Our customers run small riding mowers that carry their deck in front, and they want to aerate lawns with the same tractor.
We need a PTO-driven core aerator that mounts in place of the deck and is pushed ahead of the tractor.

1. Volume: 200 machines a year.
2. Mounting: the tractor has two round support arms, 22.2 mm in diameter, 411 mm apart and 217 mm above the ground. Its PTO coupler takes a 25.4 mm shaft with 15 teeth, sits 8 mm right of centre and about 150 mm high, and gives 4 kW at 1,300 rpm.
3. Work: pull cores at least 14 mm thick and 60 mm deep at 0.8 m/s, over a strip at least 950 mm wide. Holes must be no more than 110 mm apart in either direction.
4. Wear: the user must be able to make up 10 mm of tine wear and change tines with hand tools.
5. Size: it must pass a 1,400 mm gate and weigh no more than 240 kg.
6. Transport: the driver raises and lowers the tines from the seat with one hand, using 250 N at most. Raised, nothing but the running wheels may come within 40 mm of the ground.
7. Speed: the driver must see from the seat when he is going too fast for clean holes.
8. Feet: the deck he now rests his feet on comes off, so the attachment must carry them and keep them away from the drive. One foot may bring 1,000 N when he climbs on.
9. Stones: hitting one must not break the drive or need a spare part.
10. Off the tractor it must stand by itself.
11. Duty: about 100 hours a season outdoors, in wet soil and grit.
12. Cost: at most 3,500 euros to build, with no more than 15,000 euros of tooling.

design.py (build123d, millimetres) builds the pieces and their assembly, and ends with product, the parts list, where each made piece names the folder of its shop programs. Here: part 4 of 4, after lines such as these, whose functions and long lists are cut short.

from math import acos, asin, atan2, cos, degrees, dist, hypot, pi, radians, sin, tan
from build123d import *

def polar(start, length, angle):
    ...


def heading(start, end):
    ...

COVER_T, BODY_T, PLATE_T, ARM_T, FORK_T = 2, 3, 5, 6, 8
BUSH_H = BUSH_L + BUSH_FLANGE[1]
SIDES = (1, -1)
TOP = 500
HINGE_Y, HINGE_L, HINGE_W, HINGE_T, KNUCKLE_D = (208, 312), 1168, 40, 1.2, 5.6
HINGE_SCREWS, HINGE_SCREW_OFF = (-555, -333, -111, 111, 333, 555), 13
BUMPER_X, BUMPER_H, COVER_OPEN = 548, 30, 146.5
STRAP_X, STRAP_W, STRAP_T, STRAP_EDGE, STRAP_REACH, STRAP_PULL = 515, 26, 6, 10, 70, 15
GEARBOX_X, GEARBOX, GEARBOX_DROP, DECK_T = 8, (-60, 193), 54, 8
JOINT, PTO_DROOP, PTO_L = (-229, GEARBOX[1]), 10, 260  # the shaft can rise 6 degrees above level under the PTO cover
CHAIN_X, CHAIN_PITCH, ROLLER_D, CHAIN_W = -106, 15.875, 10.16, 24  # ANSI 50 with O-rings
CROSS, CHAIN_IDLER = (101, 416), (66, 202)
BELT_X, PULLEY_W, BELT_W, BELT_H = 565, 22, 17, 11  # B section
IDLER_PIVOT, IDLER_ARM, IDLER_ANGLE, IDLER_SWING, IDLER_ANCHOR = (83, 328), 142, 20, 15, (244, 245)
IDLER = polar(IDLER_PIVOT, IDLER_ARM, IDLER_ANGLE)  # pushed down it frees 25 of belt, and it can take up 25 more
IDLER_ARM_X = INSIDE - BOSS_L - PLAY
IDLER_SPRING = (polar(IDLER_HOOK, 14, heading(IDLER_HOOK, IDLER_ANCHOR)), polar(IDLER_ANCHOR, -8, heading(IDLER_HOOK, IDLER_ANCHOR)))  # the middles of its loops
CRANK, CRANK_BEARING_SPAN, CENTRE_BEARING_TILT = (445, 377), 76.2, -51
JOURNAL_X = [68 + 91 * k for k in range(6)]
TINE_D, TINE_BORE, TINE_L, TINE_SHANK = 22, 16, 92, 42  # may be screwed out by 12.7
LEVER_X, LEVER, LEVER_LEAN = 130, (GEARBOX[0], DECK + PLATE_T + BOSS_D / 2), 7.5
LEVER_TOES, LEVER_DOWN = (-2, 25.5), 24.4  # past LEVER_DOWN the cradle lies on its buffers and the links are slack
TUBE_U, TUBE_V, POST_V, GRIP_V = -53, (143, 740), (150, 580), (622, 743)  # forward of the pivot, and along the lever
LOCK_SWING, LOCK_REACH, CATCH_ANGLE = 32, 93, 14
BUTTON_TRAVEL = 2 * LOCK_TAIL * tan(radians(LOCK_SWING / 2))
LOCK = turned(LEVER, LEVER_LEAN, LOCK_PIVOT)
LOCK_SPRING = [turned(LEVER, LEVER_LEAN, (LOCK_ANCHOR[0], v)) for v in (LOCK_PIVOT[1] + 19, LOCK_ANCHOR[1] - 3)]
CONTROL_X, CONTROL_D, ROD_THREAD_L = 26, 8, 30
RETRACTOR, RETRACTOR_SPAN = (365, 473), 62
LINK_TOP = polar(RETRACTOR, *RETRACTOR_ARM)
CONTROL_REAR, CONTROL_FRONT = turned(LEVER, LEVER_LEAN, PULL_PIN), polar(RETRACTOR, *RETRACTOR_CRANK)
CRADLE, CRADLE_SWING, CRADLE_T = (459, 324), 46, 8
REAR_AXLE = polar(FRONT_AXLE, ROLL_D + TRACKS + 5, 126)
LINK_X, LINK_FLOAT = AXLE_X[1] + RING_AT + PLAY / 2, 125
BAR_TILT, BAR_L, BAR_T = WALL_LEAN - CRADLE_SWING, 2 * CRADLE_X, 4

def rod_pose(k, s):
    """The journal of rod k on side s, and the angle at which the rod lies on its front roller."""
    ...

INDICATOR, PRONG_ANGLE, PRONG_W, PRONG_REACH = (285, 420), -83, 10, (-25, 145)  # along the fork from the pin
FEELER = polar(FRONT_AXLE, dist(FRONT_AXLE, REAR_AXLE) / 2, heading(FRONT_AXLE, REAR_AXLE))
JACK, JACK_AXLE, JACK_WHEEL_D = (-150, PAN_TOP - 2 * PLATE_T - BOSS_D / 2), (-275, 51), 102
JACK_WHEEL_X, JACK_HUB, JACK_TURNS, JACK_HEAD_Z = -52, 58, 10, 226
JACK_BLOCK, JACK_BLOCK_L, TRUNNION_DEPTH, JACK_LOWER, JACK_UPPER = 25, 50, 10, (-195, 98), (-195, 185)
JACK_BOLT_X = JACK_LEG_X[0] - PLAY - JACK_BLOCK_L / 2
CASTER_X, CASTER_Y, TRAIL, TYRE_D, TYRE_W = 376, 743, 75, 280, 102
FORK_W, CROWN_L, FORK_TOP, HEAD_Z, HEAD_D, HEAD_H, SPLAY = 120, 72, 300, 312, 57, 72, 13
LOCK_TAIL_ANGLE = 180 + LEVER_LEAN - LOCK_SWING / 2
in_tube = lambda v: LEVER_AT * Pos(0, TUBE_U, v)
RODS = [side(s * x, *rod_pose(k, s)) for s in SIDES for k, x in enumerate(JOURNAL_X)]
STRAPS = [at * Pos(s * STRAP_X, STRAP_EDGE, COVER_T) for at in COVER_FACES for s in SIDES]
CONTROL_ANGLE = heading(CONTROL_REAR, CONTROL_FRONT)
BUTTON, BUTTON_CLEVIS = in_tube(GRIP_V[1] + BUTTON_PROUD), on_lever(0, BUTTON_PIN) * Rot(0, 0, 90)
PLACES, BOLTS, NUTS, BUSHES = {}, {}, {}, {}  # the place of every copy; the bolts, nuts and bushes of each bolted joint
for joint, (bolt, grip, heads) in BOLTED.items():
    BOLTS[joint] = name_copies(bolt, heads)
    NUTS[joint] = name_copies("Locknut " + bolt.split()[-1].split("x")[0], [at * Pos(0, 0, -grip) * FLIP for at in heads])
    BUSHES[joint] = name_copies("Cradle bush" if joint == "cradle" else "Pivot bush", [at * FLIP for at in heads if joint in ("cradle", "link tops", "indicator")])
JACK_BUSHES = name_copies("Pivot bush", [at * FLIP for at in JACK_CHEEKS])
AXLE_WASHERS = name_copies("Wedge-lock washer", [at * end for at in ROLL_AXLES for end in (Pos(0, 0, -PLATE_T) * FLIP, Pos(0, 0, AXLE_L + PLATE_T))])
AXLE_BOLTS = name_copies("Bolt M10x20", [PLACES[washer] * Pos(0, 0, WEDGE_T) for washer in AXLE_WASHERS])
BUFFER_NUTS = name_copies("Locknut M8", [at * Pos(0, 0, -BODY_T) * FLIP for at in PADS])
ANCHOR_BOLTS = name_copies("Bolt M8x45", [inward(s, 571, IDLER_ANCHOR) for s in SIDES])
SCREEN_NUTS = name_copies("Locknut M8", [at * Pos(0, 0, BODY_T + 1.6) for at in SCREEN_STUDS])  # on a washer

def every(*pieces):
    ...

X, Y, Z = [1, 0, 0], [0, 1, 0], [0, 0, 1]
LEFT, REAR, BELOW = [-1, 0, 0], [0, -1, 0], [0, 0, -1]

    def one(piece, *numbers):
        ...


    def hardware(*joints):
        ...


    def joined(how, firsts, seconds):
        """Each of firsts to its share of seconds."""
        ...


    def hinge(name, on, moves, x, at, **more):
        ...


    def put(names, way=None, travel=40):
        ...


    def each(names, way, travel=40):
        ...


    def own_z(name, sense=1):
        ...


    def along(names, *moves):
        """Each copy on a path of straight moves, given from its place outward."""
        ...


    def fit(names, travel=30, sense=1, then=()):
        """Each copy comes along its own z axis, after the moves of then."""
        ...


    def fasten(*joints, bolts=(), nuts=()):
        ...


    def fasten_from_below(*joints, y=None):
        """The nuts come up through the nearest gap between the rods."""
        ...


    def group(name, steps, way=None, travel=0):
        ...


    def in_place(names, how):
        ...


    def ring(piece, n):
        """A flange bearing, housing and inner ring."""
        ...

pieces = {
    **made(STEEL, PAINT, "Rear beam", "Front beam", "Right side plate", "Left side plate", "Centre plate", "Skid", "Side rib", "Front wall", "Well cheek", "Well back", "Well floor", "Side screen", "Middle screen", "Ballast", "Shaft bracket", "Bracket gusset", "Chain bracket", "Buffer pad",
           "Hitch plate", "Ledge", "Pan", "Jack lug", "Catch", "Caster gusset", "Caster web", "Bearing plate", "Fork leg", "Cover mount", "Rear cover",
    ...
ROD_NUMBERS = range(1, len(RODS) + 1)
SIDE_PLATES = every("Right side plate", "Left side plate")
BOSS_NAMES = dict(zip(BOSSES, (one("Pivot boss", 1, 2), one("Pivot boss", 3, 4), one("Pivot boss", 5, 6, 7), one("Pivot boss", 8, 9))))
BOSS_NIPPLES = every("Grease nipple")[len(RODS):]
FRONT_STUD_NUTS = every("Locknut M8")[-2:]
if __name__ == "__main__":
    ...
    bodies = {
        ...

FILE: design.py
        **{f"idler arm {n}": [f"Idler arm-{n}", f"Idler pulley race-{n}", BOSS_NAMES["idler"][n - 1], BOSS_NIPPLES[6 + n]] + hardware(joint) for n, joint in ((1, "right idler"), (2, "left idler"))},
        **{f"idler {n}": [f"Idler pulley-{n}"] + one("Idler pulley seal", 2 * n - 1, 2 * n) for n in (1, 2)},
        **{f"rod {n}": [f"{piece}-{n}" for piece in ("Tine rod", "Rod cap", "Tine", "Tine nut", "Grease nipple")] + one("Shell", n, n + 12) + one("Cap screw", n, n + 12) for n in ROD_NUMBERS},
        "lever": every("Lever shaft", "Pull arm", "Lever cheek", "Lever post", "Post plug", "Lever tube", "Grip", "Rod guide", "Lock spacer", "Lever sleeve", "Anchor pin", "Lock spring") + hardware("lever post", "lock"),
        "lock": ["Lock-1"],
        "button": every("Button", "Button rod", "Button clevis", "Nut M6") + hardware("button clevis"),
        "control rod": every("Control rod", "Control clevis") + one("Nut M8", 3, 4) + hardware("clevises"),
        "retractor": every("Retractor shaft", "Retractor crank", "Retractor arm") + hardware("link tops"),
        **{f"link {n}": [f"Lift link-{n}"] for n in (1, 2)},
        "cradle": every("Cradle arm", "Cradle bar", "Cradle lug", "Cradle axle", "Cradle roller", "Feeler") + one("Link ring", 1, 2, 3, 4, 5, 7, 8) + AXLE_WASHERS + AXLE_BOLTS,
        "link ring": ["Link ring-6"],
        "indicator": ["Indicator-1"],
        "jack fork": every("Jack shaft", "Jack leg", "Jack arm", "Jack wheel bearing") + hardware("jack wheel"),
        "jack wheel": ["Jack wheel-1"],
        "lower block": ["Lower jack block-1"] + one("Jack trunnion", 1, 2) + JACK_BUSHES[:2],
        "upper block": ["Upper jack block-1"] + one("Jack trunnion", 3, 4) + JACK_BUSHES[2:],
        "jack bolt": every("Jack bolt", "Jack washer", "Jack nut", "Locknut M12"),
        **{f"caster {n}": [f"{piece}-{n}" for piece in ("Fork crown", "Caster stem", "Stem washer", "Stem nut", "Caster axle")] + hardware(joint)
           + one("Fork leg", 2 * n - 1, 2 * n) + one("Bearing cone", 2 * n - 1, 2 * n)
           for n, joint in ((1, "right axle"), (2, "left axle"))},
        **{f"wheel {n}": [f"Caster rim-{n}", f"Caster tyre-{n}"] for n in (1, 2)},
        "rear cover": every("Rear cover", "Guard face", "Guard side") + ["Moving leaf-1"] + hardware("rear leaf"),
        "front cover": ["Front cover-1", "Moving leaf-2"] + hardware("front leaf"),
        **{f"strap {n}": [f"Strap-{n}"] for n in range(1, 5)},
    }

    joins = [  # MIG welds; the screen studs are arc stud welded
        *joined("weld", SIDE_PLATES + every("Centre plate", "Well cheek", "Shaft bracket", "Bracket gusset", "Chain bracket", "Hitch plate", "Catch", "Skid", "Side rib", "Screen stud"), ["Rear beam-1"]),
        *joined("weld", every("Bracket gusset"), every("Shaft bracket")),
        *joined("weld", every("Buffer pad"), SIDE_PLATES + ["Front beam-1"]),
        *joined("weld", SIDE_PLATES + every("Centre plate", "Front beam", "Buffer pad", "Caster gusset", "Caster web"), ["Front wall-1"]),
        *joined("weld", SIDE_PLATES + ["Centre plate-1"], ["Front beam-1"]),
        ["Buffer pad-3", "Centre plate-1", "weld"],
        *joined("weld", every("Skid", "Side rib"), SIDE_PLATES * 2),
        *joined("weld", every("Well cheek"), every("Well back") * 2),
        *joined("weld", every("Well cheek"), every("Well floor") * 2),
        *joined("weld", every("Well floor"), every("Well back")),
        *joined("weld", every("Ledge"), every("Hitch plate")),
        *joined("weld", every("Hitch plate", "Jack lug"), ["Pan-1"]),
        *joined("weld", every("Caster gusset"), every("Caster head")),
        *joined("weld", every("Caster gusset"), every("Caster web")),
        *joined("weld", every("Caster web"), every("Caster head")),
        *[join for piece in ("Caster stem", "Fork leg") for join in joined("weld", every(piece), every("Fork crown"))],
        *joined("weld", every("Guard side"), ["Rear cover-1"]),
        *joined("weld", every("Guard side"), ["Guard face-1"]),
        *[join for piece in ("Heel plate", "Foot brace", "Socket") for join in joined("weld", every(piece), every("Foot plate"))],
        *[join for piece in ("Heel plate", "Foot brace", "Cleat") for join in joined("weld", every(piece), every("Tread"))],
        *joined("weld", every("Pivot boss"), every("Pivot foot", "Retractor flange", "Idler arm")),
        *joined("weld", every("Retractor crank", "Retractor arm"), ["Retractor shaft-1"]),
        *joined("weld", every("Cradle arm", "Cradle lug"), ["Cradle bar-1"]),
        *joined("weld", every("Pull arm", "Lever cheek"), ["Lever shaft-1"]),
        *joined("weld", every("Jack leg", "Jack arm"), ["Jack shaft-1"]),
        *joined("weld", every("Lever post", "Rod guide"), ["Lever tube-1"]),
        ["Feeler-1", "Cradle lug-1", "weld"],
        *joined("press", every("Bearing cup"), every("Caster head")),
        *joined("press", every("Stem seal"), every("Caster head")),
        *joined("press", every("Dust cap"), every("Caster head")),
        *joined("crimp", every("Rivet nut"), ["Rear beam-1"]),
        ["Grip-1", "Lever tube-1", "press"],
        *joined("press", every("Lever cheek"), ["Anchor pin-1"]),
        ["Post plug-1", "Lever post-1", "press"],
        *joined("snap", every("Strap"), ["Rear cover-1", "Front cover-1"]),
    ]

    UP_LINK = [0, *polar((0, 0), 1, heading(REAR_AXLE, LINK_TOP))]
    joints = [
        # The spline shaft runs in the tractor's coupler, not in this frame
        {"name": "pto", "type": "hinge", "on": "frame", "moves": "spline", "at": [GEARBOX_X, *JOINT], "axis": own_z("Spline shaft-1")},
        {"name": "input", "type": "hinge", "on": "frame", "moves": "input", "at": [GEARBOX_X, *GEARBOX], "axis": REAR},
        {"name": "cross", "type": "hinge", "on": "input", "moves": "cross", "at": [GEARBOX_X, *JOINT], "axis": Z},
        hinge("output", "frame", "output", CHAIN_X, GEARBOX),
        hinge("chain idler", "frame", "chain idler", CHAIN_X, CHAIN_IDLER),
        hinge("cross shaft", "frame", "cross shaft", 0, CROSS),
        *[joint for n, s in zip((1, 2), SIDES) for joint in (
            hinge(f"crank {n}", "frame", f"crank {n}", s * JOURNAL_X[0], CRANK),
            hinge(f"idler arm {n}", "frame", f"idler arm {n}", s * IDLER_ARM_X, IDLER_PIVOT, range=[-IDLER_SWING, 0], holds_by=[f"Idler pulley-{n}", f"Belt-{n}"]),
            hinge(f"idler {n}", f"idler arm {n}", f"idler {n}", s * BELT_X, IDLER),
            {"name": f"swivel {n}", "type": "hinge", "on": "frame", "moves": f"caster {n}", "at": [s * CASTER_X, CASTER_Y, HEAD_Z], "axis": Z},
            hinge(f"wheel {n}", f"caster {n}", f"wheel {n}", s * CASTER_X, (CASTER_Y - TRAIL, TYRE_D / 2)))],
        hinge("lever", "frame", "lever", LEVER_X, LEVER, axis=LEFT, range=[LEVER_TOES[0], LEVER_DOWN], after={"lock": LOCK_SWING, "float": 0}, holds_by=["Lock-1", "Catch-1"]),
        # Button and lock work at any place of the lever; let go with the lever forward, the lock lies on the catch's ramp
        {"name": "button", "type": "slide", "on": "lever", "moves": "button", "at": list(in_tube(TUBE_V[1]).position), "axis": own_z("Button-1", -1), "range": [0, BUTTON_TRAVEL], "after": {"lever": 0}},
        hinge("lock", "lever", "lock", LEVER_X, LOCK, range=[0, LOCK_SWING], after={"lever": 0}),
        hinge("control rod", "lever", "control rod", CONTROL_X, CONTROL_REAR),
        hinge("retractor", "frame", "retractor", 0, RETRACTOR),
        *[hinge(f"link {n}", "retractor", f"link {n}", s * LINK_X, LINK_TOP) for n, s in zip((1, 2), SIDES)],
        {"name": "float", "type": "slide", "on": "link 1", "moves": "link ring", "at": [LINK_X + PLATE_T / 2, *REAR_AXLE], "axis": UP_LINK, "range": [0, LINK_FLOAT],
         "after": {"lock": LOCK_SWING, "lever": LEVER_DOWN}, "holds_by": "load"},
        hinge("cradle", "frame", "cradle", 0, CRADLE),
        *[hinge(f"rod {n}", f"crank {1 + (n > 6)}", f"rod {n}", at.position.X, list(at.position)[1:]) for n, at in zip(ROD_NUMBERS, RODS)],
        hinge("indicator", "frame", "indicator", PLATE_T, INDICATOR),
        hinge("jack fork", "frame", "jack fork", JACK_WHEEL_X, JACK),
        hinge("jack wheel", "jack fork", "jack wheel", JACK_WHEEL_X, JACK_AXLE),
        hinge("lower block", "jack fork", "lower block", JACK_BOLT_X, JACK_LOWER),
        hinge("upper block", "frame", "upper block", JACK_BOLT_X, JACK_UPPER),
        {"name": "jack", "type": "screw", "on": "upper block", "moves": "jack bolt", "at": [JACK_BOLT_X, *JACK_UPPER], "axis": Z, "pitch": 1.75, "range": [0, 360 * JACK_TURNS]},
        hinge("rear cover", "frame", "rear cover", 0, (HINGE_Y[0], TOP + KNUCKLE_D / 2), axis=LEFT, range=[0, COVER_OPEN], holds_by=["Strap-1", "Ball stud-1"],
              after={"strap 1": STRAP_PULL, "strap 2": STRAP_PULL}),
        hinge("front cover", "frame", "front cover", 0, (HINGE_Y[1], TOP + KNUCKLE_D / 2), range=[0, COVER_OPEN], holds_by=["Strap-3", "Ball stud-3"],
              after={"strap 3": STRAP_PULL, "strap 4": STRAP_PULL}),
        *[hinge(f"strap {n}", f"{cover} cover", f"strap {n}", at.position.X, list(at.position)[1:], axis=axis, range=[0, STRAP_PULL], flexes=f"Strap-{n}")
          for n, at, cover, axis in zip(range(1, 5), STRAPS, ("rear", "rear", "front", "front"), (LEFT, LEFT, X, X))],
    ]

    def caster_arm(n):
        """Welded and bored on its own, then welded to the chassis by its far end."""
        return group(f"caster arm {n}", put([f"Caster web-{n}"]) + put([f"Caster head-{n}"], Y) + each(one("Caster gusset", 2 * n - 1, 2 * n), Y, 200), Y, 60)

    def caster(n, axle):
        return [
            *put([f"Bearing cone-{2 * n - 1}"], BELOW), *put([f"Stem seal-{n}"], BELOW),
            *group(f"fork {n}", put([f"Fork crown-{n}"]) + put(one("Fork leg", 2 * n - 1, 2 * n), Z, 200) + put([f"Caster stem-{n}"], Z), BELOW, 130),
            *put([f"Bearing cone-{2 * n}"], Z, 60), *fit([f"Stem washer-{n}"], 40), *fit([f"Stem nut-{n}"], 40), *put([f"Dust cap-{n}"], Z, 50),
            *put([f"Caster rim-{n}", f"Caster tyre-{n}", f"Caster axle-{n}"], BELOW, 200), *fasten(axle)]

    def footrest(n, way):
        return group(f"footrest {n}", [
            *put([f"Tread-{n}"]), *fit(every("Cleat")[10 * n - 10:10 * n], 20), *put([f"Heel plate-{n}"], REAR), *put([f"Foot brace-{n}"], way, 250),
            *put([f"Socket-{n}"], REAR, 80), *put([f"Foot plate-{n}"], [-c for c in way])], REAR, 400)

    def pivot(name, boss, base, way):
        return group(name, put([base]) + put([boss], way, 30))

    def crankshaft(n, way):
        return group(f"crankshaft {n}", [
            *put([f"Crankshaft-{n}"]), *fit([f"Crank key-{n}"]), *put([f"Crank pulley-{n}"], way, 60), *fit([f"Hub screw-{n}"], 70),
            *put(ring("Crank bearing", 2 * n - 1), [-c for c in way]), *fit([f"Ring screw-{2 * n - 1}"])], Z, 250)

    def bearing_plate(n, way, bearing):
        return group(f"bearing plate {n}", put([f"Bearing plate-{n}"]) + put(ring("Crank bearing", 2 * n), [-c for c in way]) + fasten(bearing), way, 50)

    def rod(n):
        out = lambda travel, turn=0: [0, *polar((0, 0), travel, rod_pose((n - 1) % 6, SIDES[n > 6])[1] - 90 - turn)]
        return [*along([f"Shell-{n}"], out(30), (0, -45, 0), (0, 0, 250)), *along([f"Shell-{n + 12}"], out(-30)),
                *along([f"Tine rod-{n}"], out(35), out(80, 90), out(-450)), *along([f"Rod cap-{n}"], out(-32))]

    def roller_axle(n, links=()):
        axle, rollers = f"Cradle axle-{n}", every("Cradle roller")[3 * n - 3:3 * n]
        return [*group(f"axle {n}", put([axle]) + each(rollers[1::-1], own_z(axle, -1), 150) + each([f"Link ring-{n}", *links, rollers[2]], own_z(axle), 100)), *along([f"@axle {n}"], (0, 0, 100), (0, 60, 0), (0, 0, 200)),
                *fit([AXLE_WASHERS[2 * n - 2], AXLE_BOLTS[2 * n - 2]], 21), *fit([AXLE_WASHERS[2 * n - 1], AXLE_BOLTS[2 * n - 1]], 21, then=[(0, 20, 0), (0, 0, -300)])]

    def idler(n, way, joint):
        return group(f"idler {n}", [*put([f"Idler arm-{n}"]), *put([f"Pivot boss-{n + 7}"], way), *put([f"Idler sleeve-{n}"], way),
                                    *put([f"Idler pulley-{n}", f"Idler pulley race-{n}", *one("Idler pulley seal", 2 * n - 1, 2 * n)], way), *fasten(joint)]) + along([f"@idler {n}"], [35 * c for c in way], (0, 0, -300))

    UP_LEVER, DOWN_ROD = own_z("Lever tube-1"), [0, *polar((0, 0), -1, CONTROL_ANGLE)]
    order = [
        # chassis weldment
        *put(["Rear beam-1"]), *put(["Centre plate-1"], Z), *put(["Chain bracket-1"], Y), *put(every("Shaft bracket"), Z), *put(every("Bracket gusset"), Z), *put(["Catch-1"], Z), *put(every("Hitch plate"), REAR, 60),
        *put(every("Ledge"), Z), *put(["Pan-1"], REAR, 160), *put(every("Jack lug"), Z), *put(every("Well cheek"), Z), *put(every("Well back"), Y), *put(every("Well floor"), BELOW),
        *put(["Front beam-1"], own_z("Front beam-1", -1), 50), *put(["Buffer pad-3"], BELOW), *put(["Front wall-1"], Y, 60), *put(["Right side plate-1"], X), *put(["Left side plate-1"], LEFT), *put(every("Side rib"), BELOW, 160),
        *put(["Skid-1"], LEFT), *put(["Skid-2"], X), *fit(every("Screen stud")), *put(one("Buffer pad", 1, 2), REAR), *caster_arm(1), *caster_arm(2),
        # pivot bearings
        *[step for k, way in enumerate((Z, Z, BELOW, BELOW), 1) for step in pivot(f"pivot {k}", f"Pivot boss-{k}", f"Pivot foot-{k}", way)],
        *[step for k, way in enumerate((LEFT, X, LEFT), 1) for step in pivot(f"retractor bearing {k}", f"Pivot boss-{k + 4}", f"Retractor flange-{k}", way)],
        # studs, casters and jack
        *fit(every("Rivet nut")), *fit(one("Nut M8", 1, 2), 10, -1), *fit(every("Ball stud")), *fit(FRONT_STUD_NUTS, 15), *fit(every("Buffer")), *fit(BUFFER_NUTS, 15), *put(["Ballast-1"], own_z("Ballast-1", -1)), *fasten("ballast"),
        *fit(every("Bearing cup"), 30, -1), *caster(1, "right axle"), *caster(2, "left axle"),
        *group("jack", [*put(["Jack shaft-1"]), *put(["Jack leg-1"], X, 120), *put(["Jack leg-2"], X), *put(["Jack arm-1"], LEFT), *put(["@pivot 3"], LEFT), *put(["@pivot 4"], X),
                        *put(["Lower jack block-1"], BELOW), *fit(JACK_BUSHES[:2], BUSH_H, -1), *fit(one("Jack trunnion", 1, 2), 17), *put(every("Jack wheel", "Jack wheel bearing"), REAR, 100), *fasten("jack wheel")], BELOW, 100),
        *fasten("jack feet"), *put(["Jack washer-1"], Z), *each(every("Jack nut"), Z), *put(["Upper jack block-1"], Z), *fit(JACK_BUSHES[2:], BUSH_H, -1), *fit(one("Jack trunnion", 3, 4), 17),
        *put(["Jack bolt-1"], Z, 170), *put(["Jack washer-2"], BELOW), *put(["Locknut M12-1"], BELOW),
        # drive
        *group("gearbox", [*put(every("Gearbox housing", "Gearbox input", "Gearbox output")), *put(["Gearbox sprocket-1"], LEFT), *fit(["Hub screw-6"]),
                           *put(every("Input yoke", "Joint cross", "Spline yoke", "Spline shaft"), REAR, 60), *fit(["Hub screw-7"])], Z, 150),
        *put(["Gearbox mount-1"], Z, 100), *fasten("deck left", "gearbox right"),
        *put(every("Idler sprocket", "Idler sprocket race", "Idler sprocket seal"), X), *fasten("chain idler"),
        *group("cross shaft", [*put(["Cross shaft-1"]), *put(ring("Cross bearing", 3), LEFT, 600), *put(["Cross key-2"], Z), *put(["Driven sprocket-1"], LEFT, 500),
                               *put(ring("Cross bearing", 1), X, 90), *put(ring("Cross bearing", 2), LEFT, 90), *put(one("Cross key", 1, 3), Z),
                               *put(["Cross pulley-1"], X), *put(["Cross pulley-2"], LEFT), *fit(one("Hub screw", 3, 4, 5), 50), *fit(one("Ring screw", 5, 6, 7))], Z, 150),
        *fasten("cross bearings"), *in_place(["Chain-1"], "threaded"), *fit(one("Nut M8", 5, 7)), *fit(ANCHOR_BOLTS, 50), *fit(one("Nut M8", 6, 8)),
        *group("cradle", [*put(["Cradle bar-1"]), *put(every("Cradle lug"), [0, *polar((0, 0), -1, BAR_TILT)], 50), *put(["Feeler-1"], LEFT, 10), *put(["Cradle arm-1"], X), *put(["Cradle arm-2"], LEFT),
                          *[step for n in range(1, 5) for step in roller_axle(n)]], BELOW, 400),
        *fasten("cradle"), *idler(1, LEFT, "right idler"), *idler(2, X, "left idler"),
        *fit(every("Idler washer")), *fasten("idler pivots"), *put(every("Idler spring"), BELOW),
        *crankshaft(1, X), *crankshaft(2, LEFT), *fasten("centre bearings"), *in_place(every("Belt"), "threaded"),
        *bearing_plate(1, X, "right crank bearing"), *bearing_plate(2, LEFT, "left crank bearing"), *fasten("bearing plates"),
        *fasten("bearing plate toes", nuts=[(0, 45, 0), (0, 0, 250)]), *fit(one("Ring screw", 2, 4)),
        # rods and tines
        *[step for n in ROD_NUMBERS for step in rod(n)], *fit(one("Cap screw", 7, 9, 11), 48, then=[(-25, 0, 0), (0, -30, 200)]),
        *fit(one("Cap screw", *range(1, 7), 8, 10, *range(12, 25)), 54, then=[(0, 0, 200)]), *fit(every("Tine nut"), 20, -1), *fit(every("Tine"), TINE_SHANK + 10, -1), *fit(every("Grease nipple")[:12], 10),
        # lift
        *roller_axle(5), *roller_axle(6, ["Lift link-1"]), *roller_axle(7), *roller_axle(8, ["Lift link-2"]),
        *put(["Indicator-1"], [0, *polar((0, 0), -1, PRONG_ANGLE)], 420), *fasten("indicator", nuts=[(0, -70, 0)]),
        *group("retractor", [*put(["Retractor shaft-1"]), *put(["Retractor crank-1"], X, 600), *put(["@retractor bearing 3"], LEFT, 620), *put(["Retractor arm-1"], X, 140),
                             *put(["Retractor arm-2"], LEFT, 140), *put(["@retractor bearing 1"], X), *put(["@retractor bearing 2"], LEFT)], Z, 100),
        *fasten("retractor ends", "retractor middle", "link tops"),
        *group("control rod", [*put(["Control rod-1"]), *fit(one("Nut M8", 3, 4), 25, -1), *put(["Control clevis-1"], DOWN_ROD), *put(["Control clevis-2"], [-c for c in DOWN_ROD])], DOWN_ROD, 400),
        *group("lever mount", [*put(["Lever shaft-1"]), *put(["Pull arm-1"], LEFT, 70), *put(every("Lever cheek"), UP_LEVER), *put(["Anchor pin-1"], X),
                               *group("lock", put(["Lock-1"]) + fit(["Lever sleeve-1", "Lock spacer-1"]) + fit(["Lock spacer-2"], sense=-1), Y, 80),
                               *fasten("lock"), *put(["Lock spring-1"], REAR), *put(["@pivot 1"], LEFT), *put(["@pivot 2"], X)]),
        *along(["@lever mount"], (0, -75, 0), (0, 0, 200)), *fasten("gearbox left"), *fasten("deck right", bolts=[(8, 0, 0)]), *fasten("clevises", bolts=[(-31, 0, 0), (0, 0, 250)]),
        *group("lever", [*put(["Lever post-1"]), *put(["Lever tube-1"], REAR), *fit(every("Rod guide"), 20, -1), *fit(every("Grip"), 130), *fit(["Post plug-1"]), *fit(one("Lever sleeve", 2, 3)),
                         *group("button", put(["Button rod-1"]) + put(["Nut M6-2"], UP_LEVER) + fit(["Button-1"]), UP_LEVER, 660), *fit(["Nut M6-1"], 25, -1), *put(["Button clevis-1"], [-c for c in UP_LEVER])], UP_LEVER, 150),
        *fasten("lever post", "button clevis"), *fit(BOSS_NIPPLES, 10),
        # footrests and covers
        *footrest(1, X), *footrest(2, LEFT), *fasten("footrests"), *put(every("Middle screen", "Side screen"), BELOW, 200), *fit(every("Screen washer")), *fit(SCREEN_NUTS, 20), *put(["PTO cover-1"], Z, 30), *fasten("PTO cover", nuts=[(0, 0, -4), (-40, 0, 0)]), *fasten("PTO cover ears"),
        *group("rear cover", put(["Rear cover-1"]) + put(every("Guard side"), REAR) + put(["Guard face-1"], REAR)),
        {"put": ["@rear cover"], "turn": {"at": [0, HINGE_Y[0], TOP + KNUCKLE_D / 2], "axis": LEFT, "angle": 120}, "from": [0, 0.6, 0.8], "travel": 200},
        *group("front cover", [*put(["Cover mount-1"]), *put(["Front cover-1"], Y), *put(["Fixed leaf-2", "Moving leaf-2"], Z), *fasten("front hinge", "front leaf"),
                               *fit(every("Bolt M8x12"), 14)], [0, 0.6, 0.8], 200),
        *fasten_from_below("mount ends", "mount middle", y=HINGE_Y[0] - HINGE_SCREW_OFF), *put(["Fixed leaf-1", "Moving leaf-1"], [0, 0.8, 0.6], 100), *fasten_from_below("rear hinge", "rear leaf"),
        *put(every("Bumper"), Z), *in_place(every("Strap"), "threaded"),
    ]

    product = {
        "name": "PTO-driven core aerator",
        "yearly": 200,
        "part_of": "front-deck riding mower",
        "pieces": pieces,
        "bodies": bodies,
        "joins": joins,
        "joints": joints,

        "stops": [
            {"joint": "lever", "at": LEVER_TOES[0], "between": ["Pull arm-1", "Gearbox mount-1"]},
            {"joint": "lever", "at": LEVER_DOWN, "between": ["Cradle bar-1", "Buffer-1"]},
            *[{"joint": "float", "at": at, "between": ["Link ring-6", "Lift link-1"]} for at in (0, LINK_FLOAT)],
            *[{"joint": "lock", "at": at, "between": ["Lock-1", BOLTS["button clevis"][0]]} for at in (0, LOCK_SWING)],
            *[{"joint": f"idler arm {n}", "at": -IDLER_SWING, "between": [f"Idler arm-{n}", "Rear beam-1"]} for n in (1, 2)],
            *[{"joint": f"{name.lower()} cover", "at": COVER_OPEN, "between": [f"{name} cover-1", "Bumper-1"]} for name in ("Rear", "Front")],
        ],
        "loops": [
            {"between": ["cross", "spline"], "at": [GEARBOX_X + 25, *JOINT], "axis": X},
            {"between": ["lock", "button"], "at": list(BUTTON_CLEVIS.position), "axis": X, "type": "slot", "along": [0, *polar((0, 0), 1, LOCK_TAIL_ANGLE)]},
            {"between": ["control rod", "retractor"], "at": [CONTROL_X, *CONTROL_FRONT], "axis": X},
            {"between": ["link ring", "cradle"], "at": [LINK_X + PLATE_T / 2, *REAR_AXLE], "axis": X},
            {"between": ["link 2", "cradle"], "at": [-LINK_X - PLATE_T / 2, *REAR_AXLE], "axis": X, "type": "slot", "along": UP_LINK},
            {"between": ["indicator", "cradle"], "at": [PLATE_T, *FEELER], "axis": X, "type": "slot", "along": [0, *polar((0, 0), 1, PRONG_ANGLE)]},
            {"between": ["lower block", "jack bolt"], "at": [JACK_BOLT_X, *JACK_LOWER], "axis": Z},
        ],
        "couples": [
            {"follows": "output", "drive": "input", "ratio": 1, "between": ["Gearbox output-1", "Gearbox input-1"]},
            {"follows": "cross shaft", "drive": "output", "between": ["Driven sprocket-1", "Gearbox sprocket-1"], "belt": "Chain-1"},
            {"follows": "chain idler", "drive": "output", "between": ["Idler sprocket-1", "Gearbox sprocket-1"], "belt": "Chain-1"},
            *[{"follows": f"crank {n}", "drive": "cross shaft", "between": [f"Crank pulley-{n}", f"Cross pulley-{n}"], "belt": f"Belt-{n}"} for n in (1, 2)],
            *[{"follows": f"idler {n}", "drive": "cross shaft", "between": [f"Idler pulley-{n}", f"Cross pulley-{n}"], "belt": f"Belt-{n}", "crossed": True} for n in (1, 2)],
        ],
        # Each rod is pushed to and fro by its two rollers, with 2 to 5 of play
        "followers": [{"joint": f"rod {n}", "between": [f"Tine rod-{n}", *one("Cradle roller", n, n + 12)], "pushed": True} for n in ROD_NUMBERS],

        "springs": [*[{"copy": f"Idler spring-{n}", "from": [f"idler arm {n}", [s * (IDLER_ARM_X + PLATE_T / 2), *IDLER_SPRING[0]]], "to": ["frame", [s * (IDLER_ARM_X + PLATE_T / 2), *IDLER_SPRING[1]]]}
                      for n, s in zip((1, 2), SIDES)],
                    {"copy": "Lock spring-1", "from": ["lock", [LEVER_X, *LOCK_SPRING[0]]], "to": ["lever", [LEVER_X, *LOCK_SPRING[1]]]}],
        "order": order,
        "digs": every("Tine"),
        "carries": [{"on": every("Tread"), "newtons": 1000}],
        "spec": {
            "size": [1226, None, None],
            "work": [{"drive": "lever", "by": "arm", "out": "cradle", "travel": CRADLE_SWING}, {"drive": "button", "by": "finger", "out": "lock", "travel": LOCK_SWING}],
            # 4 kW at 1300 rpm: three tines of 360 N on each crankshaft
            "loads": [{"joint": "lever", "newtons": 200}, {"joint": "pto", "newton_metres": 30}],
        },
        "show": [{"move": {"lock": lock, "lever": lever, "float": lift, "pto": pto}, "seconds": seconds, "steady": True} for lock, lever, lift, pto, seconds in (
            (LOCK_SWING, 0, 0, 0, 0.5), (LOCK_SWING, LEVER_DOWN, 0, 180, 1), (LOCK_SWING, LEVER_DOWN, 0, 720, 2), (LOCK_SWING, LEVER_DOWN, 50, 960, 1), (LOCK_SWING, 0, 0, 960, 1), (0, 0, 0, 960, 0.5))],
    }
